We make clamps and pivots for welding fixtures and sell them through dealers in North America.
They are asking for a pneumatic power pivot unit: an air-driven arm that swings heavy tooling into a fixture and out again.

1. Swing 90 degrees in about 2 s, and come to rest on solid stops at both ends.
2. Carry 60 kg centred 500 mm from the pivot at 6 bar. Count that moment in full at every angle, because some units are mounted tilted.
3. Run on filtered, dried air at 4 to 7 bar. The load rating may follow the supply, and the unit must stand the 7 bar load.
4. Hold the load at either end with no air. Between the ends, the cell's valves may hold it. They screw into 1/2 NPT ports, and we can specify them.
5. Arrive without a slam at full supply.
6. Allow a service lock at both ends that takes a padlock with a 7 mm shackle.
7. Stay within 1000 mm long, 250 mm wide and 300 mm high, with the bare arm's sweep included.
8. Weigh no more than 75 kg without tooling.
9. Mount by either side: four M10 on 127 x 175 mm, and two 10 mm dowels 175 mm apart.
10. Carry our dealers' tooling: six M10 in two rows 86 mm apart at 107 mm pitch, two 8 mm dowels 86 mm apart, and a 44 mm centring recess.
11. Live beside welding guns, in spatter and dust.
12. If there is a cylinder, give it NFPA inch mounting sizes. One fitter must be able to change it with the tooling left on.
13. Leave our works fully set. Dealers bolt it down and pipe it, no more.
14. We plan 300 a year at a factory cost below $3,200. We are a machining and welding shop with two fitters, and can spend $15,000 on tooling for the whole unit.

---

**What the arm asks of the air**

The rated load makes 60 x 9.81 x 0.5 = 294 N m. At 7 bar it may rise in proportion to 343 N m, which sizes the structure. One swing against the full moment takes 294 x 1.57 = 462 J.

A rack and pinion on a 4 inch cylinder would need a pinion radius of 294 / 4860 = 60 mm. It is compact, but it holds nothing without air and needs cut gears. A tilting cylinder on a crank moves its hoses through spatter. I choose a fixed cylinder, whose rod pushes a clevis along two tracks and turns the arm through links.

The bore is 101.6 mm and the rod 25.4. At 6 bar that gives 8107 x 0.6 = 4.86 kN pushing and 4.56 kN pulling. The linkage's least lever is 73.6 mm, so the load asks 294 / 0.0736 = 4.0 kN. The rest is left for friction, the throttles' back pressure and the arm's own weight.

The next smaller NFPA bore, 82.55 mm, pushes with only 3.2 kN. To keep the same reserve, its levers would have to grow 1.51 times. The stroke would go from 165 to 250 mm and the clevis's far position from 200 to 303 mm. That adds 188 mm to a swept length of 889 and breaks the 1000 mm limit.

**A lock at both ends of a 90 degree swing**

A single link locks the arm only where it stands square to the rod's path. Between two such places the rod meets a dead centre, where it cannot turn the arm, so one link cannot lock both ends. A clamp on the rod would have to hold 4.0 kN by friction.

Instead, a three-eyed knee rocks on the clevis pin. One link, 102.3 mm long, joins it to the arm. A guide link, 66.8 mm long, joins it to an anchor on the frame and turns the knee past centre before each end of the stroke.

With the arm down, 294 N m puts 294 / 0.0709 = 4.1 kN in the link and 4.1 x 33.05 / 22.0 = 6.2 kN in the guide link. Along the rod, these become 4.07 and 4.35 kN against each other. The difference, 0.27 kN, presses the piston onto the cap, so the load helps to keep itself locked.

At 343 N m the guide link carries 7.3 kN. Its weakest section, beside the 17 mm eye, is 8 x 16.5 mm and sees 55 MPa. Links, knee, clevis and anchor are C45, milled from bar: at 300 a year, forging dies would eat the tooling money. The pins are case-hardened, 15 mm, and run in bought composite bushes.

The guide link also pushes and pulls the anchor along its seat with up to 6.2 kN. A 10 mm dowel takes that off the screws, at 79 MPa in shear.

**Keeping side force off the rod**

With the arm down, the knee pushes the clevis sideways with 3.7 kN, or 4.3 kN at the 7 bar load. Two bought rollers carry it in hardened C45 tracks. The rod's eye sits on one upright shoulder screw with 1 mm of float above and below, so hardly any of this force reaches the rod bushing.

**Stopping without a slam**

A 28 mm cross pin in the arm lands on hardened blocks, 110 mm from the pivot. The force there is 343 / 0.110 = 3.1 kN, shared by two sides.

At 7 bar the piston pushes with 5.7 kN. At the raised end the absorber works over the last 30 mm of rod, which bring 170 J. On a tilted unit the load may add 343 x 0.21 = 72 J there, and its motion about 5 J. Bought 340 J absorbers with 25 mm of stroke cover this.

The rear one sits on the rod's axis in the cap. The other end of the stroke has no free axis. Under the frame, a 139 mm absorber would break the height limit, and outside the side plates it would cover a mounting face. It therefore stands upright behind the near plate and is worked by a lever, which two inner rollers kick near the end of the stroke.

The price is an offset of 73 mm. On a level unit, an estimated peak of 9.2 kN twists the ductile iron lever with 670 N m, so its full hub section runs on to the striker. A tilted unit asks more: about 250 J over 24 mm of striker travel already averages over 10 kN. The slanted cams also lift the clevis with an estimated 5 kN, which the two track rollers take near the tracks' front ends. Air cushions with adjustable needles help at both ends.

**Pivot and frame**

At worst, link, stop and load add up to about 10 kN, or 5 kN on each sealed needle bearing. The shaft is 40 mm, case-hardened and ground. Two bronze washers locate the arm with 0.2 mm of end play. Steel caps turn in the bosses' recesses and shield the bearings from spatter.

The side plates need a 46 mm boss, 38 mm flanges and only a 16 mm web. Sand-cast steel gives all three and can be welded to laser-cut ties. Filling just the rear pocket of each plate would add 121 x 153 x 22 mm of steel, about 3 kg. The two would use most of what the mass limit leaves. Arm and lever are cast in ductile iron. That makes four patterns in all.

The bearing bores are finished in line after welding. The cylinder's mounting face is then cut true to the track grooves.

**The cylinder at its worst pressure**

If the full 7 bar drives the 343 N m load down, the cap sees (5.3 + 4.7) kN / 8107 mm², or 12.3 bar. I size for 14 bar. That puts 11.3 kN on four tie rods and 22 MPa in the 3.2 mm tube wall.

A 2 bar regulator in the lowering line keeps the cap below 8 bar. A tilted unit that must lift its load on both strokes has to work without it. The head may then see (5.7 + 4.7) kN / 7600 mm², or 13.7 bar, just inside the 14 before the arm's own weight and the cushions' peaks, which must be added. Each line also has a throttle, and each port a pilot-operated check valve. These check valves keep air in the cylinder when the lines are vented, so each has a hand vent on the cylinder's side. The cap valve's pilot branches off ahead of the regulator, since 2 bar may not open that valve against the 7 bar it can hold. All these valves come in the box with the unit. The hoses stand still, and the unit has no cables.

**Assembly, setting and service**

Arm, links, knee, clevis and rollers go in from the nose as one group, and the shaft follows. The lever comes from below. The finished cylinder slides its eye into the clevis, takes four M10 screws, and is coupled from above.

The fitter then chooses the anchor's shim for the lower lock and the nose stops' shims for the upper one, until each end snaps in unloaded at 1 to 1.5 bar. The anchor's dowel is driven last. Then the unit swings the ordered load at its tilt and supply pressure, with its own valves piped up, while the fitter sets the cushion needles, and sets and locks the throttles and the regulator.

To change a cylinder, lower the arm, fit the lock-out pin, lock off the air supply and vent the lines, open both hand vents and back off the rear absorber. Then take out the coupling pin and four screws. The linkage and tooling stay in place.

**Check against the brief**

1. Swing: 90 degrees between solid stops, met. 2 s needs 83 mm/s of rod, set by the throttles in the box: to be tested.
2. Load: not shown yet. 4.0 kN is needed against 4.56 at the weaker side, which needs the full 6 bar there and so no regulator. The arm's weight and the back pressure have to be taken from the 0.56 left. Friction is to be tested.
3. Supply: guide link, anchor dowel and tube stand the 7 bar load at 55, 79 and 22 MPa. Not shown for the lever and tracks, see 5.
4. Holding without air: missed with the arm down under part load, and to be tested on every unit with both ports vented. The lock passes centre by only about 0.7 mm of rod, and the rear absorber's spring pushes back with an estimated 0.23 kN against 0.27. So far only pin friction and the shimmed squeeze supply the margin. At half load the 0.27 falls to 0.14, so a sprung detent must press the clevis toward the cap harder than that spring, by itself. Its force, and the extra air needed to leave the lock, have to be worked out. With the arm up, the full load also locks itself with 0.27 kN, but what the side absorber's spring and the lever's weight push back under part load must be calculated. Between the ends, only the check valves hold the load.
5. Soft arrival: absorber energy met, about 250 J against 340; the feel to be tested. The lever on a tilted unit, and the tracks' thinned front ends under its kick, need a stress sum before release, then a test.
6. Service lock: padlock and places met, with a 25 mm pin at both ends and an 8 mm padlock hole. The pin's strength against full air through the knee is still to be worked out.
7. Size: met, 889 x 216 x 264 mm with the arm's sweep, against 1000 x 250 x 300.
8. Mass: not shown. An estimate of 68 kg leaves 7 for the castings' spread, the detent and the valves in the box; all must be weighed.
9. Side mounting: pattern met, 127 x 175 mm with dowels 175 mm apart. The pivot bosses stand 8 mm proud of the mounting faces and their shaft caps 12, the side absorber's bracket 6 mm on the near side, and the stops' screw heads 2 mm. Brackets must clear them and leave room for the lock-out pin on both sides, which the dealers have yet to confirm.
10. Tooling face: met, six M10 at 107 x 86 mm, 8 mm dowels 86 mm apart and a 44 mm recess.
11. Spatter: sealed bearings, shaft caps and a rod wiper; life to be tested.
12. Cylinder: NFPA 4 inch front flange pattern and 38.1 mm pilot for a 1 inch rod, met; one-man change to be tested. The rod bushing's nose is the pilot. A 50 mm bore in the mount plate would leave a bought NFPA cylinder 6 mm of play all round, and the 32 mm rod eye still passes the smaller one.
13. Works setting: met for locks, absorbers and cushions, and for the air by the valves in the box, whose throttles and regulator leave our works set and locked. An order must therefore name load, tilt and supply pressure, and a unit moved to another load needs setting again. The cost of the valves, and of a tilting test stand for this setting, is still to be counted. The shims cost fitting time, and the anchor stays with its frame.
14. Cost: not costed. Before release, sum the unit against $3,200, patterns, jigs and test stand against $15,000, and the hours for 300 units against two fitters. Simple patterns, links from bar, laser-cut ties and bought rollers, bushes and absorbers serve it.

The model that follows doesn't yet have the detent, which holds up its release and a trial unit too. Nor does it show the valves in the box, which are bought.

design.py (build123d, millimetres) builds the pieces and their assembly, and ends with product, the parts list, where each made piece names the folder of its shop programs. Its other words: bodies: what moves as one, the first standing still; joins: how the copies of a body hold; joints: a tree, each at 0 in the pose drawn; stops: copies that meet at the end of a range; loops: pins that close a linkage; couples: gears, screws, belts and cables; followers: pushed along until they touch; springs: their two ends; order: each copy with the way it comes from, and how far; show: about six seconds of the product at work; stands: false if it is held, hung or bolted down; mounted: what a wall, door or bench holds; beside: lies by the product; yearly: how many are made in a year; spec: the ratings, loads, sizes and flows of such a product; drives: what moves each axis; tools: tool points with their payload; tolerances: datums, sizes and fits that matter, by piece. Part 1 of 3:

FILE: design.py
"""Pneumatic power pivot unit: a tie-rod air cylinder swings a tooling arm through 90 degrees.

The rod pushes a clevis that rolls in two tracks. A knee rocks on the clevis's pin, and a link joins it to the arm's crank.
A guide link from the frame turns the knee past centre at both ends of the stroke, which locks the arm on its stops.
The rod's eye floats on one upright pin in the clevis, so the tracks alone take the knee's side force.
It stands with the rod retracted and the arm locked on its lower stops.
Places are given as x from the pivot toward the cylinder, and height above the rod's axis.
"""

import functools
import math

from build123d import *


# ---------------------------------------------------------------- general
LEAD = 0.5  # lead-in chamfer of bores, pins and spigots
STOCK, BOSS_STOCK = 3, 2  # machining stock on the castings
DRAFT = 1.5
BAR_R = 1  # corners of drawn bar
ROOT_R = 1  # inside corners of milled pieces that are hardened
CAST_R, CAST_EDGE = 4, 2.5  # fillets of the castings, and their rounded edges
PITCH = {5: 0.8, 6: 1, 8: 1.25, 10: 1.5, 12: 1.75}
CLEAR = {5: 5.5, 6: 6.6, 8: 9, 10: 11}
SLIP = 0.02  # off a shaft that is pushed in by hand
RUN = 0.05  # off a shaft that runs in bronze
SNUG = 0.02  # off the seat of a needle bearing (N6) or a dowel
TIGHT = 0.04  # on a shaft or bush that is pressed in
CLOSING = 0.03  # on the bore of a thin bush, which closes by as much when it is pressed in
CHROME = 0.02  # hard chrome on the rod and in the tube, which are drawn as they are ground for it

# ---------------------------------------------------------------- axes
ROD_Z = 112  # the rod's axis above the frame's underside
PIVOT = (0, 76)
SWING, OVER_SWING = 90, 0.02  # the arm is pressed on by this much as the knee passes centre
CRANK = (-88.5, -87.2)  # link pin on the arm, from the pivot with the tooling face on top
CLEVIS_X = 200  # the clevis's pin, with the rod retracted
KNEE_GUIDE, KNEE_LINK = (38, 0), (6.5, 33)  # the two links' pins on the knee, from the clevis's pin
LINK_L, GUIDE_L = 102.3, 66.8
ANCHOR_AT = (115.9, 54.5)  # the guide link's pin on the frame
LEVER_AT = (151, -71)
REST_AT = (110, -71)
LEVER_SWING = 12.5
LOAD_KG, LOAD_ARM = 60, 500  # the rated load at 6 bar, and how far from the pivot it hangs

# ---------------------------------------------------------------- side plates; thicknesses count from the inner face
INSIDE = 58  # half the gap between the plates
WEB_T, SEAT_T, RELIEF_T, FLANGE_T, BOSS_T = 16, 14, 29, 38, 46
TOP, BOTTOM, REAR = 82, -ROD_Z, 219
TOP_IN, BOTTOM_IN, REAR_IN = 60, -93, 208
RIB = (78, 87)
RIB_HOLE_D, RIB_HOLE_AT = 8, (-30, 26)  # at this height and thickness
NOSE_X, NOSE_UNDER = -131, 80
HEAD_R, HEAD_X = 54, -14
ARC_R = 86  # the stop pin swings round this edge
TOE_X = -8
CORNER_BREAK, TOE_BREAK = 0.5, 1.5  # off the rear corners, and off the toe, whose draft takes 1 of it
NOTCH = [(3, -82), (14, -54), (29, -51), (29, -10)]
BOSS_D, BOSS_ROOT_D, BOSS_CORE_D = 68, 72, 38
FACE_FROM = 38  # the flanges are faced from here back
EDGE_FROM, EDGE_R = 52, 10  # run-out of the machined top edge
GUSSET_X, GUSSET_Z, GUSSET_RUN = -67, (100, 111), 57
LUG_W, LUG_TOP_W, LUG_TOP, LUG_T = 28, 20, 123, 33
RELIEF_Z = (18, 53)
NEEDLE_OD, NEEDLE_W, NEEDLE_IN = 47, 20, 2  # HK4020-2RS, and how far it lies below the inner face
CUP_WALL, CUP_OVER = 1, 0.02  # a drawn cup comes about this much oversize, and takes its size from its seat
BOSS_SINK_D, BOSS_SINK = 55, 11  # the shaft's retainer lies in it
LOCK_R, LOCK_D = 63.5, 25.4
LOCK_AT = [(-LOCK_R, PIVOT[1]), (0, PIVOT[1] - LOCK_R)]
MOUNT_ROWS = (72, -103)
MOUNT_AT = [(x, z) for x in (73, 200) for z in MOUNT_ROWS]
MOUNT_DOWEL_AT = [(103, z) for z in MOUNT_ROWS]
MOUNT_M, MOUNT_DEEP, MOUNT_DOWEL_D = 10, 18, 10
EDGE_HOLE_T, TOP_HOLES_X, BOTTOM_HOLES_X = 27, (58, 180), (14, 180)
SEAT_PLAY, SEAT_R = 1, 7  # spot faces stand this far round what they carry
RUN_OUT_AT, RUN_OUT_D = (33, -11), 50  # the round end of the lower stop's spot face

# ---------------------------------------------------------------- what is screwed to the side plates
DATA_AT, DATA_W, DATA_T, DATA_R, DATA_PITCH, DATA_TAP = (135.5, 3.5), 85, 1.5, 6, 64, 8
ACCESS_AT, ACCESS_D = (DATA_AT[0], 0), 26  # rollers and tracks are greased through it
KEEPER_AT = ((LEVER_AT[0] + REST_AT[0]) / 2, LEVER_AT[1])
KEEPER_PITCH, KEEPER_W, KEEPER_T = LEVER_AT[0] - REST_AT[0], 24, 5
STOP_T = 20
NOSE_STOP_L, NOSE_STOP_H, NOSE_STOP_X, NOSE_STOP_PITCH = 42, 25, -110, 25
SHIM_T, SHIM_W, LUG_SCREW_TAP = 1, 18, 13
NOSE_SLOT_L = 8  # the stop follows its shim on two slots, which the screws' heads cover
LOWER_STOP = [(3, -52), (12, -78), (24, -82), (58, -55), (58, -18), (34, -18)]
LOWER_STOP_R, LOWER_LIP_T = 2, 5
LOWER_POCKET_Z, LOWER_POCKET_R = -50, 7  # the pin's seat behind the lip
LOWER_SCREWS_AT, LOWER_BUTTON_AT = [(45, -26), (45, -49)], (26, -63)
STOP_DOWEL_AT, STOP_DOWEL_D, STOP_DOWEL_L, STOP_DOWEL_IN = (45, -37.5), 8, 20, 8  # it takes the pin's blow off the screws
TRACK_X, TRACK_H, TRACK_T, TRACK_BASE, TRACK_CORNER = (31, 217), 60, 25, 6, 11
TRACK_GAP, TRACK_SUNK, TRACK_PLAY = 35.1, 3, 0.1
TRACK_HOLES_AT = [(x, z) for x in (118, 153) for z in (-24, 24)]
TRACK_TAP = 12

# ---------------------------------------------------------------- the rest of the welded frame
TIE_T = 12
WELD_LEG, BEAD_CROWN = 6, 0.8
TOP_PLATE_X, TOP_PLATE_Z = (110, REAR), 55
BOTTOM_TIE_X = (-4, 32)
WALL_T, WALL_W, WALL_BOTTOM = 10, 124, -92
WALL_SLOT_TOP, WALL_SLOT_R, WALL_MOUTH_W, WALL_MOUTH_TOP = 34, 5, 64, -54
CHEEK_IN, CHEEK_T, CHEEK_UNDER, CHEEK_KNEE, CHEEK_FOOT = 26, 10, -46, 280, 6  # they stand 8 clear of the absorber's nut and ring, for weld and spanner
MOUNT_X, MOUNT_T = 297, 16
PILOT_D = 38.1  # NFPA, for a 1 inch rod; the cylinder comes out through this bore with its rod eye on
BRACKET_Z, BRACKET_T, BRACKET_REAR, BRACKET_BORE = -47, 22, 289, 46
BRACKET_NOTCH_R, BRACKET_BEVEL, BRACKET_SINK_D = WELD_LEG + 1, 5, 9.5

# ---------------------------------------------------------------- arm: X toward its heel, Y toward its tooling face
ARM_W, ARM_WEB = 108, 38
PAD_X, PAD_Y, PAD_UNDER = (-186, 55), 52, 34
HEEL_X, HEEL_IN, HEEL_TOP = 67, 54, 32
ARM_BOSS_R, ARM_CORE_D, ARM_THROAT_X, ARM_POCKET_Y = 37, 38, -32, -8
WEB_UNDER, WEB_NOSE, WEB_KNEE = -41, (-180, 22), -134
STOP_PIN_AT, STOP_PIN_D, STOP_PIN_L, STOP_BOSS_R = (-110, -12), 28, 171, 21
STOP_GROOVE_D, STOP_GROOVE_W = 25, 9
CENTRE_D = 4  # centre holes, 60 degrees
STOP_SCREW_SPOT_X, STOP_SCREW_SPOT_D = -146, 10
EYE_R, EYE_W, EYE_SPOT_D = 21, 35, 26
FORK_W, FORK_FLOOR = 17, -63
HEEL_GAP_X, HEEL_GAP_Y, HEEL_GAP_W, HEEL_GAP_R = 30, -25, 46, 9  # room for the guide link's fork with the arm up
PAD_ROWS = (-43, 43)
PAD_HOLES_AT = [(x, z) for x in (-172, -65, 42) for z in PAD_ROWS]
PAD_DOWELS_AT = [(-140, z) for z in PAD_ROWS]
PAD_DOWEL_D, PAD_DOWEL_DEEP, PAD_BLIND = 8, 10, 15
RECESS_X, RECESS_D, RECESS_DEEP, RECESS_PITCH, RECESS_TAP = -65, 44, 10, 20, 12
SHAFT_D, SLEEVE_OD, SLEEVE_L = 40, 47, 46
SLEEVE_BORE, SLEEVE_PROUD = SHAFT_D + CLOSING + SLIP, 3.5  # each sleeve's end carries a thrust washer
SHAFT_END, SHAFT_TAP, SHAFT_BEVEL = 100, 20, (1, 3)  # the bevel leads the shaft through the bearings' seals
SHAFT_NECK_D, SHAFT_NECK_W, SHAFT_RAMP = 37, 12, 4  # the set screw bears here, however the shaft is turned
RETAINER_D, RETAINER_RIM_T, RETAINER_HUB_D, RETAINER_T, RETAINER_CUP = 54, 10, 34, 14, 6
SHAFT_SCREW_L, PIN_SCREW_L = 30, 20  # set screws
THRUST_OD, THRUST_ID, THRUST_T = 62, 47.1, 3.9  # faced to suit the welded frame, for 0.2 of end play

# ---------------------------------------------------------------- links, knee and clevis
PIN_D, LINK_BORE, LINK_BUSH_L = 15, 17, 15  # ISO 3547 wrapped bush, good for 31 kN
LINK_T, LINK_EYE_R, LINK_BLEND = 16.5, 12.5, 20
LINK_W, GUIDE_W = 12, 14  # the knee and the guide link's fork swing close over the link's shank
TONGUE_L, LINK_FORK, GUIDE_FORK = 35, 30, 18  # from the pin at that end
KNEE_T = 16
KNEE_BUSH_TURN = (120, 90, 60)  # it keeps each bush's joint out of the load
ANCHOR_W, ANCHOR_H, ANCHOR_SCREW_PITCH = 60, 30, 38
ANCHOR_NECK, ANCHOR_STEP, ANCHOR_FORK, ANCHOR_SCREW_X, ANCHOR_END = 14, 22, 30, 40, 56  # from its pin
ANCHOR_PLAY, ANCHOR_NOTCH_R = 0.3, 2  # its notch in the top plate
ANCHOR_DOWEL_D, ANCHOR_DOWEL_L, ANCHOR_DOWEL_X = 10, 30, 43  # it takes the guide link's push and pull off the screws
CLEVIS_W, CLEVIS_H, CLEVIS_L, CLEVIS_FORK, CLEVIS_KEEL, CLEVIS_CORNER = 38, 40, 58, 22, 38, 3
KEEL_RUN, KEEL_BLEND = 12, 12  # the link's fork swings under the clevis, up to its keel
COUPLING_X, COUPLING_FLOAT, COUPLING_PLAY = 43, 1, 0.2  # from the clevis pin; the eye's room above and below; that before its nose and under the pin's head
COUPLING_D, COUPLING_L, COUPLING_M, COUPLING_THREAD_L = 16, 40, 12, 18  # ISO 7379
COUPLING_HEAD, COUPLING_SOCKET, COUPLING_NECK = (24, 10), (8, 6.6), (9.6, 4)
ROD_EYE_D, ROD_EYE_T, ROD_EYE_NOSE, ROD_EYE_ROOT, ROD_EYE_END, ROD_EYE_CHAMFER = 32, 18, 15, 16.5, 48, 3  # lengths from its pin
ROD_EYE_TAP, ROD_EYE_DRILL, ROD_EYE_MOUTH = 26, 29, (19.5, 2.5)  # the mouth clears the thread's run-out
ROD_SHIM = (20, 28, 1)  # DIN 988; chosen on the bench, it shares the travel past centre evenly between the two ends
ROLLER_D, ROLLER_W, ROLLER_RACE_D = 35, 16, 22  # NAST15ZZ
CLIP_T, CLIP_GROOVE_D, CLIP_GROOVE_W, CLIP_EDGE = 1, 14.3, 1.1, 2.5  # DIN 471
CLIP_PLAY = (CLIP_GROOVE_W - CLIP_T) / 2
CLEVIS_PIN_GRIP = CLEVIS_W + 4 * ROLLER_W

# ---------------------------------------------------------------- absorber lever, from its pivot
STRIKER_AT, STRIKER_D, STRIKER_L = (108, -14.5), 28, 112
LEVER_W, LEVER_HUB_R, LEVER_BOSS_R = 44, 23, 24
LEVER_BLEND = 20  # where the neck runs into the striker's boss
LEVER_SCREW_AT, LEVER_DOWEL_AT, LEVER_DOWEL_D = (28, -3.5), (50, -6), 12
LEVER_FLAT = 20.5  # the gate is milled off here
LEVER_PIN_D, LEVER_PIN_TAP = 20, 16
BUSH_OD, BUSH_COLLAR_D, BUSH_IN, BUSH_PLAY = 28, 34, 26, 0.3
CAM_T, CAM_R = 8, 4
CAM_OUTLINE = [(-117, 90), (-93, 49), (0, 24), (65, 9), (65, -21), (0, -24), (-54, -21), (-108, 29), (-121, 62), (-127, 90)]
CAM_DOWEL_HOLE = LEVER_DOWEL_D + 0.1  # the bush alone centres the plate; the dowel, tight in the lever, only keeps it from turning
CAM_WINDOW_D = 29  # the rest pin lies at its bottom
CAM_WINDOW_AT = (-KEEPER_PITCH, (CAM_WINDOW_D - LEVER_PIN_D) / 2)

# ---------------------------------------------------------------- shock absorbers, M45 x 1.5
ABS_D, ABS_PITCH, ABS_BODY, ABS_LONG, ABS_STROKE = 45, 1.5, 93, 139, 25
ABS_NOSE_D, ABS_ROD_D, BUTTON_D, BUTTON_T = 34, 10, 41, 7
ABS_PLUG_D, ABS_PLUG_DEEP = 12, 1.5  # the filling plug lies sunk in its back
SIDE_SPRING = (2.2, 5.5)  # wire and coils
REAR_SPRING = (3, 3.5)  # 125 N with the plunger out, against 110 N that the cap's greatest pressure puts on it
ABS_Y = -73
SPANNER_TURN = (30, -60)  # where the lock rings' holes come to stand
REAR_ABS_IN = 24  # it keeps 1 mm of its stroke at the stop
ABS_NUT_W, ABS_NUT_T, ABS_NUT_PITCH, ABS_NUT_SINK = 58, 13, 44, 7
RING_D, RING_T, RING_HOLES, RING_HOLE_D, RING_HOLE_DEEP = 58, 10, 2, 5, 3

# ---------------------------------------------------------------- cylinder: NFPA 4 inch bore, front flange MF1
BORE, TUBE_OD, TUBE_L = 101.6, 108, 200
SUPPLY_BAR, PEAK_BAR = 7, 14
CYL_FLANGE_W, CYL_FLANGE_T, CYL_FLANGE_PITCH = 158, 16, 138.2
HEAD_W, HEAD_L, CAP_W, CAP_L = 114.3, 44, 120.6, 61
TIE_PITCH, TIE_D, TIE_THREAD_PITCH, TIE_HOLE, TIE_L, TIE_THREAD_L = 84.3, 9.525, 25.4 / 24, 10.3, 333, 22  # 3/8-24 UNF
TIE_NUT, TIE_CHAMFER, TIE_SHORT = (14.3, 8.3), 0.8, 1  # the rods end short of the flange's face
HEAD_PORT, CAP_PORT = 26, 16  # from each block's front face
PORT_MOUTH_D, PORT_PITCH, PORT_TAPER, PORT_DEEP = 21.3, 25.4 / 14, 1 / 16, 13  # 1/2 NPT
PORT_D = round(PORT_MOUTH_D - PORT_TAPER * PORT_DEEP, 1)  # the taper thread is drawn plain, as at its deep end
PORT_DRILL, PORT_ROOM, PORT_WAY = 18.25, 19, 12
PLUG_D, PLUG_H, PLUG_IN = 16, 12, 9
SPIGOT_L, SPIGOT_PLAY = 4.5, 0.06
CORD, CORD_DEEP, CORD_W = 1.5, 1.2, 2.2  # O-rings and their grooves
SPIGOT_GROOVE = 1  # from the block's face
ROD_D, ROD_THREAD_D, ROD_PITCH = 25.4, 19.05, 25.4 / 16  # 3/4-16 UNF
ROD_THREAD_L, ROD_AF, ROD_FLAT_L = 24.5, 22, 11
ROD_TAIL_THREAD, ROD_RUN_OUT, ROD_BEVEL = 23, 3, (1, 3)  # the bevel leads the rod through its seals
PISTON_NUT = (28.6, 18.8)  # across flats, height
GLAND_D, GLAND_NOSE, GLAND_COLLAR_D, GLAND_COLLAR_L, GLAND_IN = PILOT_D, 24, 44, 8, 18
GLAND_RING_AT = 3
ROD_SEAL = (ROD_D, 33.4, 5)  # bore, outside, height
ROD_SEAL_AT, ROD_SEAL_GROOVE, WIPER_AT, WIPER_OD, WIPER_W, WIPER_MOUTH = 9, 6, 2, 31.4, 4, 28.4
PISTON_D, PISTON_T, PISTON_END_GAP, PISTON_LAND = 101, 24, 1, 2
PISTON_PAD_D = 60  # a pad on each face ends the stroke on the end block, and the air gets at the rest
PISTON_SEAL = (91.6, BORE, 4.5)
PISTON_GROOVE_W, BAND_ID, BAND_W, BAND_PLAY = 4.7, 97.6, 6, 0.2
HUB_L, HUB_RECESS_D, PISTON_WEB = 13.5, 40, 16
CUSHION_L, CUSHION_PLAY, CUSHION_TAPER = 18, 0.2, (1, 4)
CUSHION_SEAL_AT, CUSHION_SEAL_W, CUSHION_SEAL_DEEP, CUSHION_SEAL_H = 2.5, 4, 4, 3.6
CAP_BORE, CAP_BORE_L, CAP_SEAL_D, CAP_SEAL_DEEP = 47, 30, 50, 1.6
VALVE_SPOT_D, VALVE_SPOT_DEEP = 24, 2
VALVE_BORE, VALVE_BORE_DEEP, VALVE_M, VALVE_PITCH, VALVE_TAP_DEEP, VALVE_ROOM_DEEP = 16, 13.5, 10, 1, 24, 29
VALVE_CLIP_AT, VALVE_CLIP_GROOVE_D = 3.5, 17.8  # DIN 472; it stops the needle three turns from shut, with its O-ring still in the bore
VALVE_MOUTH_D, VALVE_LEAD_ANGLE = 17, 20  # the O-ring passes the circlip's groove unsqueezed, and a cone leads it into the bore (ISO 3601-2)
BLEED_D, BLEED_DEEP = 4, 26
VALVE_TOP, VALVE_HEAD_L, VALVE_RING_AT, VALVE_THREAD = 6, 5.5, 1.5, (7.5, 15)  # its top below the face, the rest along the needle from its top
VALVE_STEM_D, VALVE_CONE, VALVE_TIP_D, VALVE_RELIEF_D = 5, (20.5, 26.5), 2, 8.5
VALVE_AF, VALVE_SOCKET = 6, 4
LOCK_PIN_D, LOCK_PIN_L, LOCK_GRIP_D, LOCK_GRIP_L = 25, 180, 32, 40
DETENT_M, DETENT_L, DETENT_BALL, DETENT_STROKE, DETENT_SUNK = 8, 18, 4.5, 1.5, 0.5
PADLOCK_AT, PADLOCK_D = 15, 8  # from the pin's tip
LOCK_PIN_Y = 140

# ---------------------------------------------------------------- worked out
SEAT_Y = INSIDE + SEAT_T
TRACK_Z = (ROLLER_D - TRACK_GAP) / 2  # the rollers stand against the upper rails; a side force the other way takes them down by the play
TRACK_SCREWS_AT = [(x, z + TRACK_Z) for x, z in TRACK_HOLES_AT]
NOSE_FACE = PIVOT[1] + STOP_PIN_AT[1] + STOP_PIN_D / 2
LOWER_FACE = -STOP_PIN_AT[1] + STOP_PIN_D / 2
NOSE_STOP_AT = (NOSE_STOP_X, NOSE_FACE + NOSE_STOP_H / 2)
NOSE_SCREWS_AT = [(NOSE_STOP_X + s * NOSE_STOP_PITCH / 2, NOSE_STOP_AT[1]) for s in (-1, 1)]
STOP_DOWEL_HOLE = STOP_DOWEL_D + 0.1  # still a slip fit when it is hardened
LUG_UNDER = NOSE_FACE + NOSE_STOP_H + SHIM_T


def square(pitch, about=(0, 0), other=None):
    return [(about[0] + a * pitch / 2, about[1] + b * (other or pitch) / 2) for a, b in ((-1, -1), (1, -1), (1, 1), (-1, 1))]


def crank_at(angle):
    pin = Vector(CRANK).rotate(Axis.Z, angle) + Vector(PIVOT)
    return pin.X, pin.Y


def heading(start, end):
    return math.degrees(math.atan2(end[1] - start[1], end[0] - start[0]))


def corner_angle(a, b, opposite):
    """Between the sides a and b of a triangle."""
    return math.degrees(math.acos((a**2 + b**2 - opposite**2) / (2 * a * b)))


def on_knee(at):
    pin = Vector(at).rotate(Axis.Z, KNEE_ANGLE) + Vector(CLEVIS_AT)
    return pin.X, pin.Y


DATA_SCREWS_AT = square(DATA_PITCH, DATA_AT)
STROKE = TUBE_L - PISTON_T - 2 * (SPIGOT_L + PISTON_END_GAP)
CLEVIS_AT = (CLEVIS_X, 0)
KNEE_EYES = [(0, 0), KNEE_GUIDE, KNEE_LINK]
KNEE_ANGLE = heading(CLEVIS_AT, ANCHOR_AT) + corner_angle(KNEE_GUIDE[0], math.dist(CLEVIS_AT, ANCHOR_AT), GUIDE_L)
LINK_END_AT, GUIDE_END_AT = on_knee(KNEE_LINK), on_knee(KNEE_GUIDE)
ANCHOR_SEAT = TOP_PLATE_Z - SHIM_T - ANCHOR_AT[1]
ANCHOR_HOLES_AT = [(ANCHOR_SCREW_X, s * ANCHOR_SCREW_PITCH / 2) for s in (-1, 1)]
ANCHOR_SCREWS_AT = [(ANCHOR_AT[0] + x, y) for x, y in ANCHOR_HOLES_AT]
ANCHOR_DOWEL_AT = (ANCHOR_AT[0] + ANCHOR_DOWEL_X, 0)
ABS_X = LEVER_AT[0] + STRIKER_AT[0]
BUTTON_Z = LEVER_AT[1] + STRIKER_AT[1] + STRIKER_D / 2
CHEEK_OUT = CHEEK_IN + CHEEK_T
FLANGE_X = MOUNT_X + MOUNT_T
HEAD_AT = FLANGE_X + CYL_FLANGE_T
TUBE_X = HEAD_AT + HEAD_L
CAP_X = TUBE_X + TUBE_L
PISTON_X = CAP_X - SPIGOT_L - PISTON_END_GAP - PISTON_T
ROD_END_X = PISTON_X + PISTON_T + HUB_L
ROD_EYE_X = CLEVIS_X + COUPLING_X
ROD_X = ROD_EYE_X + ROD_EYE_END + ROD_SHIM[2] - ROD_THREAD_L
ROD_L = round(ROD_END_X - ROD_X, 1)
ROD_STEP = ROD_L - HUB_L - PISTON_T - CUSHION_L
REAR_ABS_X = ROD_END_X + ABS_LONG - REAR_ABS_IN
FLANGE_HOLES = square(TIE_PITCH, other=CYL_FLANGE_PITCH)
BAND_AT = (PISTON_T - BAND_W) / 2
PISTON_GROOVES_AT = (PISTON_LAND, PISTON_T - PISTON_LAND - PISTON_GROOVE_W)
SPRING_ROOM = ABS_LONG - ABS_BODY - BUTTON_T
ROD_GROUND_D, TUBE_BORE = ROD_D - 2 * CHROME, BORE + 2 * CHROME
JAW_W, JAW_FLOOR = ROD_EYE_T + 2 * COUPLING_FLOAT, COUPLING_X - ROD_EYE_NOSE - COUPLING_PLAY  # the floor lines the eye up for its pin
COUPLING_DEEP = COUPLING_L - COUPLING_PLAY
VALVE_LEAD_AT = VALVE_CLIP_AT + CLIP_GROOVE_W
VALVE_LEAD_L = (VALVE_MOUTH_D - VALVE_BORE) / 2 / math.tan(math.radians(VALVE_LEAD_ANGLE))
DETENT_AT = LOCK_PIN_L - 2 * (INSIDE + WEB_T) - DETENT_BALL  # from the pin's tip: the ball comes out just behind the second plate


# ================================================================ sketches and cutters that the pieces share
def half_section(points):
    """The half section of a round piece about Z, from (diameter, z) corners."""
    with BuildSketch(Plane.XZ) as section:
        Polygon(*[(d / 2, z) for d, z in points], align=None)
    return section.sketch


def ring_section(inner, outer, z0, z1, lead_in=0, lead_out=0):
    """A plain ring's half section, with its bore's and its outside's edges chamfered."""
    a, b = lead_in, lead_out
    corners = [(inner, z0 + a), (inner + 2 * a, z0), (outer - 2 * b, z0), (outer, z0 + b), (outer, z1 - b), (outer - 2 * b, z1), (inner + 2 * a, z1), (inner, z1 - a)]
    return half_section(list(dict.fromkeys(corners)))


def box_sketch(x, y, radius=0, plane=Plane.XY):
    with BuildSketch(plane) as box:
        with Locations((sum(x) / 2, sum(y) / 2)):
            Rectangle(abs(x[1] - x[0]), abs(y[1] - y[0]))
        if radius:
            fillet(box.vertices(), radius)
    return box.sketch


@functools.cache
def cutter(*steps, point=140, lead=0, lead_out=0):
    """A hole from z = 0 downward, as (diameter, depth) steps. point: the drill's angle, None for a flat floor."""
    first, (last, deep) = steps[0][0], steps[-1]
    corners, z = [(0, 0), (first + 2 * lead, 0)], -lead
    for d, depth in steps:
        corners += [(d, z), (d, -depth)]
        z = -depth
    if lead_out:
        corners[-1:] = [(last, lead_out - deep), (last + 2 * lead_out, -deep)]
    corners.append((0, -deep - (last / 2 / math.tan(math.radians(point / 2)) if point else 0)))
    with BuildPart() as hole:
        revolve(half_section(list(dict.fromkeys(corners))), Axis.Z)
    return hole.part


def through(d, thickness, lead=0):
    return cutter((d, thickness), point=None, lead=lead, lead_out=lead)


def drill_depth(m, depth):
    return depth + 3 * PITCH[m]


def tapped(m, depth):
    return cutter((m, depth), (m - PITCH[m], drill_depth(m, depth)))


def countersunk(m, thickness):
    """For a screw to ISO 10642."""
    return cutter((CLEAR[m], thickness), point=None, lead=(2.24 * m - CLEAR[m]) / 2)


def sink(tool, z, places):
    """Cuts a hole at each (x, y), from the height z down."""
    with Locations(*[(x, y, z) for x, y in places]):
        add(tool, mode=Mode.SUBTRACT)


def sink_from(tool, normal, places):
    """Cuts a hole at each (x, y, z), into a face that looks along normal."""
    with Locations(*[Plane(origin=p, z_dir=normal).location for p in places]):
        add(tool, mode=Mode.SUBTRACT)


# ================================================================ frame
def drafted(sketch, height, angle=DRAFT):
    """A sketch that lies level, raised by height (or sunk), with its sides leaning in."""
    way = (0, 0, math.copysign(1, height))
    with BuildPart() as body:
        extrude(sketch, amount=abs(height), dir=way)
        draft([f for f in body.faces() if abs(f.normal_at().Z) < 0.5], Plane(origin=(0, 0, sketch.center().Z), z_dir=way), angle)
    return body.part


def side_outline():
    head_end = (HEAD_X + math.sqrt(HEAD_R**2 - (TOP + STOCK - PIVOT[1]) ** 2), TOP + STOCK)
    crown, under, front = (HEAD_X, PIVOT[1] + HEAD_R), (0, PIVOT[1] - ARC_R), (-ARC_R, PIVOT[1])
    with BuildSketch(Plane.XY.offset(-STOCK)) as outline:
        with BuildLine():
            Polyline(head_end, (REAR + STOCK, TOP + STOCK), (REAR + STOCK, BOTTOM - STOCK), (TOE_X, BOTTOM - STOCK), (TOE_X, BOTTOM_IN + 1), *NOTCH, under)
            RadiusArc(under, front, ARC_R)
            Polyline(front, (-ARC_R, NOSE_UNDER), (NOSE_X, NOSE_UNDER), (NOSE_X, crown[1]), crown)
            RadiusArc(crown, head_end, HEAD_R)
        make_face()
        smooth = [Vector(p) for p in (crown, under, front)]
        fillet([v for v in outline.vertices() if all((Vector(v) - p).length > 0.1 for p in smooth)], CAST_R - 1)
    return outline.sketch


def cast_pocket(corners):
    """A drafted pocket down to the web, with fillets round its floor."""
    with BuildSketch(Plane.XY.offset(FLANGE_T + STOCK)) as mouth:
        Polygon(*corners, align=None)
        fillet(mouth.vertices(), CAST_R + 2)
    with BuildPart() as pocket:
        add(drafted(mouth.sketch, WEB_T - FLANGE_T - STOCK, DRAFT + 0.5))
        fillet(pocket.faces().sort_by(Axis.Z)[0].edges(), CAST_R)
    return pocket.part


def cast_boss(root_d, top_d, z0, z1, sunk, root_r, top_r=0):
    """A drafted boss with a fillet at its root; it starts inside what it stands on."""
    with BuildPart() as boss:
        with BuildSketch(Plane.XZ) as section:
            foot = root_d / 2 + root_r
            Polygon((0, z0 - sunk), (foot, z0 - sunk), (foot, z0), (root_d / 2, z0), (top_d / 2, z1), (0, z1), align=None)
            fillet(section.vertices().sort_by_distance((root_d / 2, z0, 0))[0], root_r)
            if top_r:
                fillet(section.vertices().sort_by_distance((top_d / 2, z1, 0))[0], top_r)
        revolve(axis=Axis.Z)
    return boss.part


@functools.cache
def side_casting():
    """A side plate as it leaves the sand. X along the frame, Y up, Z outward from the inner face."""
    far = 2 * ARC_R
    with BuildSketch(Plane.XY.offset(SEAT_T)) as lug:  # it backs the nose stop
        with Locations((NOSE_STOP_X, 0)):
            Polygon((-LUG_W / 2, LUG_UNDER - STOCK), (LUG_W / 2, LUG_UNDER - STOCK), (LUG_TOP_W / 2, LUG_TOP), (-LUG_TOP_W / 2, LUG_TOP), align=None)
        fillet(lug.vertices(), CAST_R - 1)
    with BuildPart() as gusset:
        with BuildSketch(Plane.YZ.offset(GUSSET_X)) as section:
            (low, high), foot, crest = GUSSET_Z, CAST_EDGE + 1, BOSS_T - 2
            Polygon((low - foot, SEAT_T), (high + foot, SEAT_T), (high + foot, WEB_T), (high, WEB_T), (high - 1, crest), (low + 1, crest), (low, WEB_T), (low - foot, WEB_T), align=None)
            fillet([section.vertices().sort_by_distance((at, WEB_T, 0))[0] for at in GUSSET_Z], CAST_EDGE)
        extrude(amount=-GUSSET_X)
        split(bisect_by=Plane(origin=(GUSSET_X + 1, 0, WEB_T), z_dir=(WEB_T - BOSS_T, 0, GUSSET_RUN)), keep=Keep.BOTTOM)
    with BuildPart() as casting:
        add(drafted(side_outline(), FLANGE_T + 2 * STOCK))
        add(cast_pocket([(RIB[1], BOTTOM_IN), (REAR_IN, BOTTOM_IN), (REAR_IN, TOP_IN), (RIB[1], TOP_IN)]), mode=Mode.SUBTRACT)
        add(cast_pocket([(-far, BOTTOM_IN), (RIB[0], BOTTOM_IN), (RIB[0], TOP_IN), (0, TOP_IN), (0, TOP + STOCK + 2), (RIB[0], TOP + STOCK + 2), (RIB[0], far), (-far, far)]), mode=Mode.SUBTRACT)
        fillet(casting.edges().sort_by_distance((NOSE_X + 30, PIVOT[1] + HEAD_R, WEB_T))[0], CAST_EDGE - 1)
        with Locations(PIVOT):
            add(cast_boss(BOSS_ROOT_D, BOSS_D, WEB_T, BOSS_T + STOCK, 2, CAST_EDGE))
        fillet(casting.edges(Select.NEW), CAST_EDGE - 0.5)
        add(gusset.part)
        fillet([casting.edges().sort_by_distance((GUSSET_X + GUSSET_RUN / 2, at, (WEB_T + BOSS_T) / 2))[0] for at in GUSSET_Z], CAST_EDGE - 1)
        add(drafted(lug.sketch, LUG_T - SEAT_T, DRAFT + 0.5))
        fillet(casting.edges(Select.NEW), CAST_EDGE)
        with Locations((*PIVOT, -STOCK)):
            Cone(BOSS_CORE_D / 2, BOSS_CORE_D / 2 + 2, BOSS_T + 2 * STOCK, align=(Align.CENTER, Align.CENTER, Align.MIN), mode=Mode.SUBTRACT)
    return casting.part


def side_seats():
    """The spot faces for data plate, keeper, lower stop and nose stop."""
    with BuildSketch(Plane.XY.offset(SEAT_T)) as seats:
        with Locations(DATA_AT):
            RectangleRounded(DATA_W + 2 * SEAT_PLAY, DATA_W + 2 * SEAT_PLAY, SEAT_R)
        with Locations(KEEPER_AT):
            SlotCenterToCenter(KEEPER_PITCH, KEEPER_W + 2 * SEAT_PLAY)
        add(box_sketch((NOSE_X - 2 * SEAT_R, NOSE_STOP_X + NOSE_STOP_L / 2 + SEAT_R), (NOSE_FACE - SEAT_R, LUG_UNDER), SEAT_R))
        with BuildSketch(mode=Mode.PRIVATE) as lower:
            Polygon((-4, LOWER_STOP[-1][1] + 3), (-4, LOWER_STOP[2][1] - 2), (LOWER_STOP[2][0] + 2, LOWER_STOP[2][1] - 2), (LOWER_STOP[3][0] + 3, LOWER_STOP[3][1] - 1), (LOWER_STOP[4][0] + 3, LOWER_STOP[4][1] + 3), align=None)
            fillet(lower.vertices(), SEAT_R)
        add(lower.sketch)
    return seats.sketch


def track_groove():
    return box_sketch((TRACK_X[0] - 4, REAR + 20), [TRACK_Z + s * (TRACK_H + TRACK_PLAY) / 2 for s in (-1, 1)], TRACK_CORNER - 2)


@functools.cache
def make_side_plate_near():
    reach = 400
    with BuildPart() as plate:
        add(side_casting())
        split(bisect_by=Plane.XY, keep=Keep.TOP)  # inner face
        split(bisect_by=Plane.XY.offset(BOSS_T), keep=Keep.BOTTOM)
        split(bisect_by=Plane.YZ.offset(REAR), keep=Keep.BOTTOM)
        split(bisect_by=Plane.XZ.offset(-BOTTOM), keep=Keep.BOTTOM)
        for corner, way in (((REAR - CORNER_BREAK, TOP), (1, 1)), ((REAR - CORNER_BREAK, BOTTOM), (1, -1)), ((TOE_X + TOE_BREAK, BOTTOM), (-1, -1))):
            split(bisect_by=Plane(origin=corner, z_dir=way), keep=Keep.BOTTOM)
        extrude(box_sketch((EDGE_FROM - EDGE_R, reach), (TOP, TOP + 2 * EDGE_R + 1), EDGE_R), amount=BOSS_T, mode=Mode.SUBTRACT)
        extrude(box_sketch((FACE_FROM, reach), (-reach, reach), plane=Plane.XY.offset(FLANGE_T)), amount=BOSS_T, mode=Mode.SUBTRACT)
        extrude(box_sketch((-reach, reach), (-reach, 0), plane=Plane.XY.offset(FLANGE_T)), amount=BOSS_T, mode=Mode.SUBTRACT)
        extrude(box_sketch((REAR_IN - 10, reach), RELIEF_Z, plane=Plane.XY.offset(RELIEF_T)), amount=BOSS_T, mode=Mode.SUBTRACT)
        extrude(side_seats(), amount=LUG_T, dir=(0, 0, 1), mode=Mode.SUBTRACT)
        sink(through(RUN_OUT_D, LUG_T - SEAT_T), LUG_T, [RUN_OUT_AT])
        extrude(track_groove(), amount=TRACK_SUNK, mode=Mode.SUBTRACT)
        sink(cutter((BOSS_SINK_D, BOSS_SINK), (NEEDLE_OD - SNUG, BOSS_T), point=None, lead=LEAD, lead_out=LEAD), BOSS_T, [PIVOT])
        sink(through(LOCK_D, BOSS_T), BOSS_T, LOCK_AT)
        sink(through(ACCESS_D, SEAT_T), SEAT_T, [ACCESS_AT])
        sink(through(LEVER_PIN_D, SEAT_T, LEAD), SEAT_T, [LEVER_AT, REST_AT])
        sink(through(6, SEAT_T), SEAT_T, [KEEPER_AT, *NOSE_SCREWS_AT, *LOWER_SCREWS_AT])
        sink(tapped(6, DATA_TAP), SEAT_T, DATA_SCREWS_AT)
        sink(through(8, SEAT_T), SEAT_T, [LOWER_BUTTON_AT])
        sink(through(STOP_DOWEL_D - SNUG, SEAT_T), SEAT_T, [STOP_DOWEL_AT])
        sink(countersunk(6, SEAT_T), SEAT_T, TRACK_SCREWS_AT)
        sink(tapped(MOUNT_M, MOUNT_DEEP), FLANGE_T, MOUNT_AT)
        sink(cutter((MOUNT_DOWEL_D, MOUNT_DEEP), (MOUNT_DOWEL_D - 0.3, MOUNT_DEEP + 2), lead=LEAD), FLANGE_T, MOUNT_DOWEL_AT)
        sink_from(through(MOUNT_M, TOP - TOP_IN + 2), (0, 1, 0), [(x, TOP, EDGE_HOLE_T) for x in TOP_HOLES_X])
        sink_from(through(MOUNT_M, BOTTOM_IN - BOTTOM + 2), (0, -1, 0), [(x, BOTTOM, EDGE_HOLE_T) for x in BOTTOM_HOLES_X])
        sink_from(countersunk(6, LUG_TOP - LUG_UNDER), (0, 1, 0), [(NOSE_STOP_X, LUG_TOP, SEAT_T + STOP_T / 2)])
        sink_from(through(RIB_HOLE_D, RIB[1] - RIB[0] + 4), (-1, 0, 0), [(RIB[0] - 2, *RIB_HOLE_AT)])
    return plate.part


def make_side_plate_far():
    with BuildPart() as plate:
        add(mirror(make_side_plate_near(), Plane.XZ, mode=Mode.PRIVATE))
    return plate.part


def top_plate_outline():
    half = ANCHOR_W / 2 + ANCHOR_PLAY
    with BuildSketch() as outline:
        add(box_sketch(TOP_PLATE_X, (-INSIDE, INSIDE)))
        add(box_sketch((0, ANCHOR_AT[0] + ANCHOR_STEP + ANCHOR_NOTCH_R), (-half, half), ANCHOR_NOTCH_R), mode=Mode.SUBTRACT)  # the anchor lies flush in it
    return outline.sketch


def make_top_plate():
    with BuildPart() as plate:
        extrude(top_plate_outline(), amount=TIE_T)
        sink(countersunk(10, TIE_T), TIE_T, ANCHOR_SCREWS_AT)
        sink(cutter((ANCHOR_DOWEL_D - SNUG, TIE_T), point=None, lead=LEAD), TIE_T, [ANCHOR_DOWEL_AT])
    return plate.part


def make_bottom_tie():
    with BuildPart() as tie:
        extrude(box_sketch(BOTTOM_TIE_X, (-INSIDE, INSIDE)), amount=TIE_T)
    return tie.part


def make_end_wall():
    """X up, Y across. Clevis and lever pass through its slot, and the cam plates through the wider mouth as the lever is fitted."""
    with BuildSketch() as slot:
        add(box_sketch((WALL_BOTTOM - 20, WALL_SLOT_TOP), (-CHEEK_IN, CHEEK_IN), WALL_SLOT_R))
        add(box_sketch((WALL_BOTTOM - 20, WALL_MOUTH_TOP), (-WALL_MOUTH_W / 2, WALL_MOUTH_W / 2), WALL_SLOT_R))
    with BuildPart() as wall:
        extrude(box_sketch((WALL_BOTTOM, TOP_PLATE_Z), (-WALL_W / 2, WALL_W / 2)), amount=WALL_T)
        extrude(slot.sketch, amount=WALL_T, mode=Mode.SUBTRACT)
    return wall.part


def make_weld_bead():
    """The fillet between the end wall's edge and a side plate; its root runs along Z."""
    crest = WELD_LEG / 2 + BEAD_CROWN / math.sqrt(2)
    with BuildPart() as bead:
        with BuildSketch():
            with BuildLine():
                Polyline((0, WELD_LEG), (0, 0), (WELD_LEG, 0))
                ThreePointArc((WELD_LEG, 0), (crest, crest), (0, WELD_LEG))
            make_face()
        extrude(amount=(TOP_PLATE_Z - WALL_BOTTOM) / 2, both=True)
    return bead.part


def make_cheek():
    """The striker rises under its lower edge."""
    with BuildPart() as cheek:
        with BuildSketch():
            Polygon((REAR + WALL_T, CHEEK_UNDER), (CHEEK_KNEE, CHEEK_UNDER), (MOUNT_X - CHEEK_FOOT, -TOP_PLATE_Z), (MOUNT_X, -TOP_PLATE_Z), (MOUNT_X, TOP_PLATE_Z), (REAR + WALL_T, TOP_PLATE_Z), align=None)
        extrude(amount=CHEEK_T)
    return cheek.part


def make_mount_plate():
    with BuildPart() as plate:
        Box(HEAD_W, CYL_FLANGE_W, MOUNT_T, align=(Align.CENTER, Align.CENTER, Align.MIN))
        sink(cutter((PILOT_D, MOUNT_T), point=None, lead=LEAD), MOUNT_T, [(0, 0)])
        sink(through(10, MOUNT_T), MOUNT_T, FLANGE_HOLES)
    return plate.part


def bracket_outline():
    """About the absorber's axis. Its foot reaches round the end wall to the side plate, and its corners clear the wall's welds."""
    front, wall, rear = REAR - ABS_X, REAR + WALL_T - ABS_X, BRACKET_REAR - ABS_X
    outer, step, inner = -ABS_NUT_W / 2, -WALL_W / 2 - ABS_Y - BRACKET_NOTCH_R, -CHEEK_OUT - ABS_Y
    with BuildSketch() as outline:
        Polygon((front, outer), (rear, outer), (rear, inner), (wall, inner), (wall, step), (front, step), align=None)
        fillet(outline.vertices().sort_by_distance((wall, step, 0))[0], BRACKET_NOTCH_R)
        chamfer(outline.vertices().sort_by_distance((wall, inner, 0))[0], BRACKET_NOTCH_R)
        chamfer(outline.vertices().sort_by_distance((rear, outer, 0))[0], 2)
    return outline.sketch


def make_absorber_bracket():
    with BuildPart() as bracket:
        extrude(bracket_outline(), amount=BRACKET_T)
        chamfer(bracket.edges().group_by(Axis.Z)[0].sort_by(Axis.Y)[-1], BRACKET_BEVEL)  # for the weld under it, along the cheek
        sink(through(BRACKET_BORE, BRACKET_T), BRACKET_T, [(0, 0)])
        sink_from(cutter((BRACKET_SINK_D, ABS_NUT_SINK), (CLEAR[5], BRACKET_T), point=None), (0, 0, -1), [(x, y, 0) for x, y in square(ABS_NUT_PITCH)])
    return bracket.part


def track_outline():
    with BuildSketch() as outline:
        add(box_sketch(TRACK_X, (-TRACK_H / 2, TRACK_H / 2)))
        chamfer(outline.vertices().group_by(Axis.X)[0], TRACK_CORNER)  # room for the arm's boss, which is left as cast
    return outline.sketch


def make_track():
    # A channel with its back on z = 0 and its rails below
    with BuildPart() as track:
        extrude(track_outline(), amount=-TRACK_T)
        extrude(box_sketch((0, 2 * REAR), (-TRACK_GAP / 2, TRACK_GAP / 2), plane=Plane.XY.offset(-TRACK_BASE)), amount=-TRACK_T, mode=Mode.SUBTRACT)
        fillet(track.edges().filter_by(Axis.X).filter_by_position(Axis.Z, -TRACK_BASE - 0.01, 0.01 - TRACK_BASE), ROOT_R)
        sink(through(ACCESS_D, TRACK_BASE), 0, [ACCESS_AT])
        sink(tapped(6, TRACK_TAP), 0, TRACK_HOLES_AT)
    return track.part

def nose_stop_slots():
    with BuildSketch() as slots:
        with GridLocations(NOSE_STOP_PITCH, 0, 2, 1):
            SlotOverall(NOSE_SLOT_L, CLEAR[6], rotation=90)
    return slots.sketch


def make_nose_stop():
    with BuildPart() as stop:
        with BuildSketch():
            RectangleRounded(NOSE_STOP_L, NOSE_STOP_H, BAR_R)
        extrude(amount=STOP_T)
        extrude(nose_stop_slots(), amount=STOP_T, mode=Mode.SUBTRACT)
        sink_from(tapped(6, LUG_SCREW_TAP), (0, 1, 0), [(0, NOSE_STOP_H / 2, STOP_T / 2)])  # the lug screw draws it up onto its shim
    return stop.part


def make_stop_shim():
    """It is chosen at assembly, from 0.5 to 1.9 in steps of 0.05, and sets how hard the locked knee presses the arm onto the nose stops."""
    with BuildPart() as shim:
        with BuildSketch():
            RectangleRounded(LUG_W, SHIM_W, 1)
        extrude(amount=SHIM_T)
        sink(through(CLEAR[6], SHIM_T), SHIM_T, [(0, 0)])
    return shim.part


def lower_stop_outline():
    with BuildSketch() as outline:
        Polygon(*LOWER_STOP, align=None)
        fillet(outline.vertices(), LOWER_STOP_R)
    return outline.sketch


def lower_stop_pocket():
    return box_sketch((-20, LOWER_FACE), (LOWER_POCKET_Z, 0), LOWER_POCKET_R)


def make_lower_stop_near():
    with BuildPart() as seat:
        extrude(lower_stop_pocket(), amount=STOP_T - LOWER_LIP_T)
        fillet(seat.edges().group_by(Axis.Z)[-1], ROOT_R)
    with BuildPart() as stop:
        extrude(lower_stop_outline(), amount=STOP_T, dir=(0, 0, 1))
        add(seat.part, mode=Mode.SUBTRACT)
        sink(through(CLEAR[6], STOP_T), STOP_T, LOWER_SCREWS_AT)
        sink(through(CLEAR[8], STOP_T), STOP_T, [LOWER_BUTTON_AT])
        sink_from(cutter((STOP_DOWEL_HOLE, STOP_DOWEL_IN + 1), (STOP_DOWEL_D - 0.2, STOP_DOWEL_IN + 3), lead=LEAD), (0, 0, -1), [(*STOP_DOWEL_AT, 0)])
    return stop.part


def make_lower_stop_far():
    near = make_lower_stop_near()
    with BuildPart() as stop:
        add(mirror(near, Plane.XZ, mode=Mode.PRIVATE))
    return stop.part


def make_data_plate():
    with BuildPart() as plate:
        with BuildSketch():
            RectangleRounded(DATA_W, DATA_W, DATA_R)
        extrude(amount=DATA_T)
        sink(through(CLEAR[6], DATA_T), DATA_T, square(DATA_PITCH))
    return plate.part


def make_keeper_plate():
    with BuildPart() as plate:
        with BuildSketch():
            SlotCenterToCenter(KEEPER_PITCH, KEEPER_W)
        extrude(amount=KEEPER_T)
        sink(through(CLEAR[6], KEEPER_T), KEEPER_T, [(0, 0)])
        sink(through(CLEAR[8], KEEPER_T), KEEPER_T, [(s * KEEPER_PITCH / 2, 0) for s in (-1, 1)])
    return plate.part


# ================================================================ arm
@functools.cache
def arm_casting():
    """The arm as it leaves the sand, parted at z = 0."""
    side, web, top = ARM_W / 2, ARM_WEB / 2, PAD_Y + STOCK + 1
    with BuildSketch() as frame:  # pad, hub and heel, at the arm's full width
        Polygon((PAD_X[0], top), (PAD_X[0], PAD_UNDER), (ARM_THROAT_X, PAD_UNDER), (ARM_THROAT_X, 0), (0, ARM_POCKET_Y), (HEEL_IN, ARM_POCKET_Y), (HEEL_IN, WEB_UNDER),
                (HEEL_X, WEB_UNDER), (HEEL_X, HEEL_TOP), (PAD_X[1], HEEL_TOP), (PAD_X[1], top), align=None)
        Circle(ARM_BOSS_R)
        inner = [(ARM_THROAT_X, PAD_UNDER), (ARM_THROAT_X, ARM_BOSS_R / 2), (ARM_BOSS_R, ARM_POCKET_Y), (HEEL_IN, ARM_POCKET_Y)]
        fillet([frame.vertices().sort_by_distance((*p, 0))[0] for p in inner], 1.5 * CAST_R)
        fillet([v for v in frame.vertices() if v.X > HEEL_IN - 1 and (v.Y < WEB_UNDER + 1 or v.Y > 0) or v.X < PAD_X[0] + 1], CAST_R + 0.5)
    with BuildSketch() as plate:  # web and crank lug
        Polygon((WEB_NOSE[0], PAD_UNDER + 6), WEB_NOSE, (WEB_KNEE, WEB_UNDER), (CRANK[0] - EYE_R, WEB_UNDER), (CRANK[0] - EYE_R, CRANK[1]), (CRANK[0] + EYE_R, CRANK[1]),
                (CRANK[0] + EYE_R, WEB_UNDER), (HEEL_IN + 6, WEB_UNDER + 2), (HEEL_IN + 6, 0), (0, PAD_UNDER + 6), align=None)
        fillet([v for v in plate.vertices() if v.X < 0 and CRANK[1] + 1 < v.Y < PAD_UNDER], 2 * CAST_R)
        with Locations(CRANK):
            Circle(EYE_R)
    with BuildPart() as rim:
        add(drafted(frame.sketch, side))
        fillet(rim.faces().sort_by(Axis.Z)[-1].edges(), CAST_EDGE)
    with BuildPart() as half:
        add(drafted(plate.sketch, web))
        fillet(half.faces().sort_by(Axis.Z)[-1].edges(), CAST_R - 1)
        add(rim.part)
        fillet(half.edges(Select.NEW).filter_by_position(Axis.Z, web - 0.01, web + 0.01), CAST_R - 1)
        with Locations(STOP_PIN_AT):
            add(cast_boss(2 * STOP_BOSS_R + 3, 2 * STOP_BOSS_R, web, side + BOSS_STOCK, 2, CAST_EDGE, CAST_R))
        with Locations((0, 0, side)):  # stock where the thrust washer runs
            Cone(THRUST_OD / 2 + 1.5, THRUST_OD / 2 + 1, BOSS_STOCK, align=(Align.CENTER, Align.CENTER, Align.MIN))
        Cone(ARM_CORE_D / 2, ARM_CORE_D / 2 + 2, side + BOSS_STOCK, align=(Align.CENTER, Align.CENTER, Align.MIN), mode=Mode.SUBTRACT)
    with BuildPart() as casting:
        add(half.part)
        mirror(about=Plane.XY)
    return casting.part


def heel_gap():
    return box_sketch((HEEL_GAP_X, HEEL_X + 2 * HEEL_GAP_R), (-HEEL_GAP_W / 2, HEEL_GAP_W / 2), HEEL_GAP_R, Plane.XZ.offset(-HEEL_GAP_Y))


@functools.cache
def make_arm():
    with BuildPart() as arm:
        add(arm_casting())
        split(bisect_by=Plane.XY.offset(ARM_W / 2), keep=Keep.BOTTOM)
        split(bisect_by=Plane.XY.offset(-ARM_W / 2), keep=Keep.TOP)
        split(bisect_by=Plane.XZ.offset(-PAD_Y), keep=Keep.TOP)  # tooling face
        extrude(box_sketch((PAD_X[0], 0), (2 * CRANK[1], FORK_FLOOR)), amount=FORK_W / 2, both=True, mode=Mode.SUBTRACT)
        extrude(heel_gap(), amount=PAD_Y, mode=Mode.SUBTRACT)
        sink(through(SLEEVE_OD, ARM_W, LEAD), ARM_W / 2, [(0, 0)])
        sink(through(STOP_PIN_D, ARM_W, LEAD), ARM_W / 2, [STOP_PIN_AT])
        sink(through(LOCK_D, ARM_W), ARM_W / 2, [(-LOCK_R, 0)])
        for s in (1, -1):
            sink_from(through(EYE_SPOT_D, (ARM_W - EYE_W) / 2), (0, 0, s), [(*CRANK, s * ARM_W / 2)])
        sink(through(PIN_D, EYE_W, LEAD), EYE_W / 2, [CRANK])
        up = (0, 1, 0)
        sink_from(through(10, PAD_Y - PAD_UNDER + 1), up, [(x, PAD_Y, z) for x, z in PAD_HOLES_AT if x < 0])
        sink_from(tapped(10, PAD_BLIND), up, [(x, PAD_Y, z) for x, z in PAD_HOLES_AT if x > 0])
        sink_from(cutter((PAD_DOWEL_D, PAD_DOWEL_DEEP), (PAD_DOWEL_D - 0.3, PAD_DOWEL_DEEP + 2), lead=LEAD), up, [(x, PAD_Y, z) for x, z in PAD_DOWELS_AT])
        sink_from(cutter((RECESS_D, RECESS_DEEP), point=None, lead=LEAD), up, [(RECESS_X, PAD_Y, 0)])
        sink_from(tapped(6, RECESS_TAP), up, [(RECESS_X + s * RECESS_PITCH / 2, PAD_Y - RECESS_DEEP, 0) for s in (-1, 1)])
        sink_from(through(10, PAD_Y), up, [(0, PAD_Y, 0)])  # set screw of the shaft
        sink_from(cutter((STOP_SCREW_SPOT_D, STOP_SCREW_SPOT_X - PAD_X[0]), (8, STOP_PIN_AT[0] - PAD_X[0]), point=None), (-1, 0, 0), [(PAD_X[0], STOP_PIN_AT[1], 0)])
    return arm.part


def make_arm_sleeve():
    with BuildPart() as sleeve:
        revolve(ring_section(SLEEVE_BORE, SLEEVE_OD + TIGHT, 0, SLEEVE_L, LEAD, LEAD), Axis.Z)
    return sleeve.part


def make_stop_pin():
    with BuildPart() as pin:
        Cylinder((STOP_PIN_D - SLIP) / 2, STOP_PIN_L)
        chamfer(pin.edges().filter_by(GeomType.CIRCLE), 2 * LEAD)
        revolve(ring_section(STOP_GROOVE_D, 2 * STOP_PIN_D, -STOP_GROOVE_W / 2, STOP_GROOVE_W / 2), Axis.Z, mode=Mode.SUBTRACT)  # for the set screw
        for s in (1, -1):
            sink_from(cutter((CENTRE_D, 0), point=60), (0, 0, s), [(0, 0, s * STOP_PIN_L / 2)])
    return pin.part


JOURNAL_D = SHAFT_D - SLIP / 2
SHAFT_PROFILE = [(JOURNAL_D - 2 * SHAFT_BEVEL[0], SHAFT_END), (JOURNAL_D, SHAFT_END - SHAFT_BEVEL[1]), (JOURNAL_D, SHAFT_NECK_W / 2 + SHAFT_RAMP), (SHAFT_NECK_D, SHAFT_NECK_W / 2)]


def make_pivot_shaft():
    # It runs in the two needle bearings and is free to float in them; the thrust washers alone locate the arm
    half = [(0, SHAFT_END), *SHAFT_PROFILE]
    with BuildPart() as shaft:
        revolve(half_section([(d, -z) for d, z in half] + half[::-1]), Axis.Z)
        for s in (1, -1):
            sink_from(tapped(10, SHAFT_TAP), (0, 0, s), [(0, 0, s * SHAFT_END)])
    return shaft.part


RETAINER_PROFILE = [(RETAINER_D - 2 * LEAD, 0), (RETAINER_D, LEAD), (RETAINER_D, RETAINER_RIM_T - 1), (RETAINER_D - 2, RETAINER_RIM_T),
                    (RETAINER_HUB_D, RETAINER_RIM_T), (RETAINER_HUB_D, RETAINER_T - 1), (RETAINER_HUB_D - 2, RETAINER_T)]
RETAINER_BORE = SHAFT_D + 0.1


def make_shaft_retainer():
    """It caps the shaft's end, turns 1 clear of the floor of the boss's recess, and keeps weld spatter off the bearing."""
    with BuildPart() as retainer:
        revolve(half_section([(0, 0), *RETAINER_PROFILE, (0, RETAINER_T)]), Axis.Z)
        sink_from(cutter((RETAINER_BORE, RETAINER_CUP), point=None, lead=LEAD), (0, 0, -1), [(0, 0, 0)])
        sink(countersunk(10, RETAINER_T), RETAINER_T, [(0, 0)])
    return retainer.part


def make_thrust_washer():
    with BuildPart() as washer:
        revolve(ring_section(THRUST_ID, THRUST_OD, 0, THRUST_T, LEAD, LEAD), Axis.Z)
    return washer.part


LOCK_END = LOCK_PIN_L + LOCK_GRIP_L
LOCK_PROFILE = [(LOCK_PIN_D - 4, 0), (LOCK_PIN_D, 6), (LOCK_PIN_D, LOCK_PIN_L), (LOCK_GRIP_D - 2, LOCK_PIN_L), (LOCK_GRIP_D, LOCK_PIN_L + 1), (LOCK_GRIP_D, LOCK_END - 2), (LOCK_GRIP_D - 4, LOCK_END)]


def make_lock_out_pin():
    # It is pushed through frame and arm before anyone works under the load. A ball in its tip keeps it in, and the hole beyond takes a padlock
    with BuildPart() as pin:
        revolve(half_section([(0, 0), *LOCK_PROFILE, (0, LOCK_END)]), Axis.Z)
        sink_from(through(DETENT_M, LOCK_PIN_D), (-1, 0, 0), [(-LOCK_PIN_D / 2, 0, DETENT_AT)])
        sink_from(through(PADLOCK_D, LOCK_PIN_D), (0, 1, 0), [(0, LOCK_PIN_D / 2, PADLOCK_AT)])
    return pin.part


# ================================================================ links, knee and clevis
def link_outline(length, width):
    with BuildSketch() as outline:
        add(box_sketch((0, length), (-width / 2, width / 2)))
        with Locations((0, 0), (length, 0)):
            Circle(LINK_EYE_R)
        fillet([v for v in outline.vertices() if abs(abs(v.Y) - width / 2) < 0.01], LINK_BLEND)
    return outline.sketch


def forked_link(length, width, fork):
    """A tongue for a bush at the origin, and at the other end a fork that takes the knee."""
    across = (-EYE_R, EYE_R)
    with BuildPart() as link:
        extrude(link_outline(length, width), amount=EYE_W / 2, both=True)
        for s in (1, -1):
            extrude(box_sketch((-EYE_R, TONGUE_L), across, plane=Plane.XY.offset(s * LINK_T / 2)), amount=s * EYE_W, mode=Mode.SUBTRACT)
        extrude(box_sketch((length - fork, length + EYE_R), across), amount=FORK_W / 2, both=True, mode=Mode.SUBTRACT)
        sink(through(LINK_BORE, LINK_T, LEAD), LINK_T / 2, [(0, 0)])
        sink(through(PIN_D, EYE_W, LEAD), EYE_W / 2, [(length, 0)])
    return link.part


def make_link():
    return forked_link(LINK_L, LINK_W, LINK_FORK)


def make_guide_link():
    return forked_link(GUIDE_L, GUIDE_W, GUIDE_FORK)
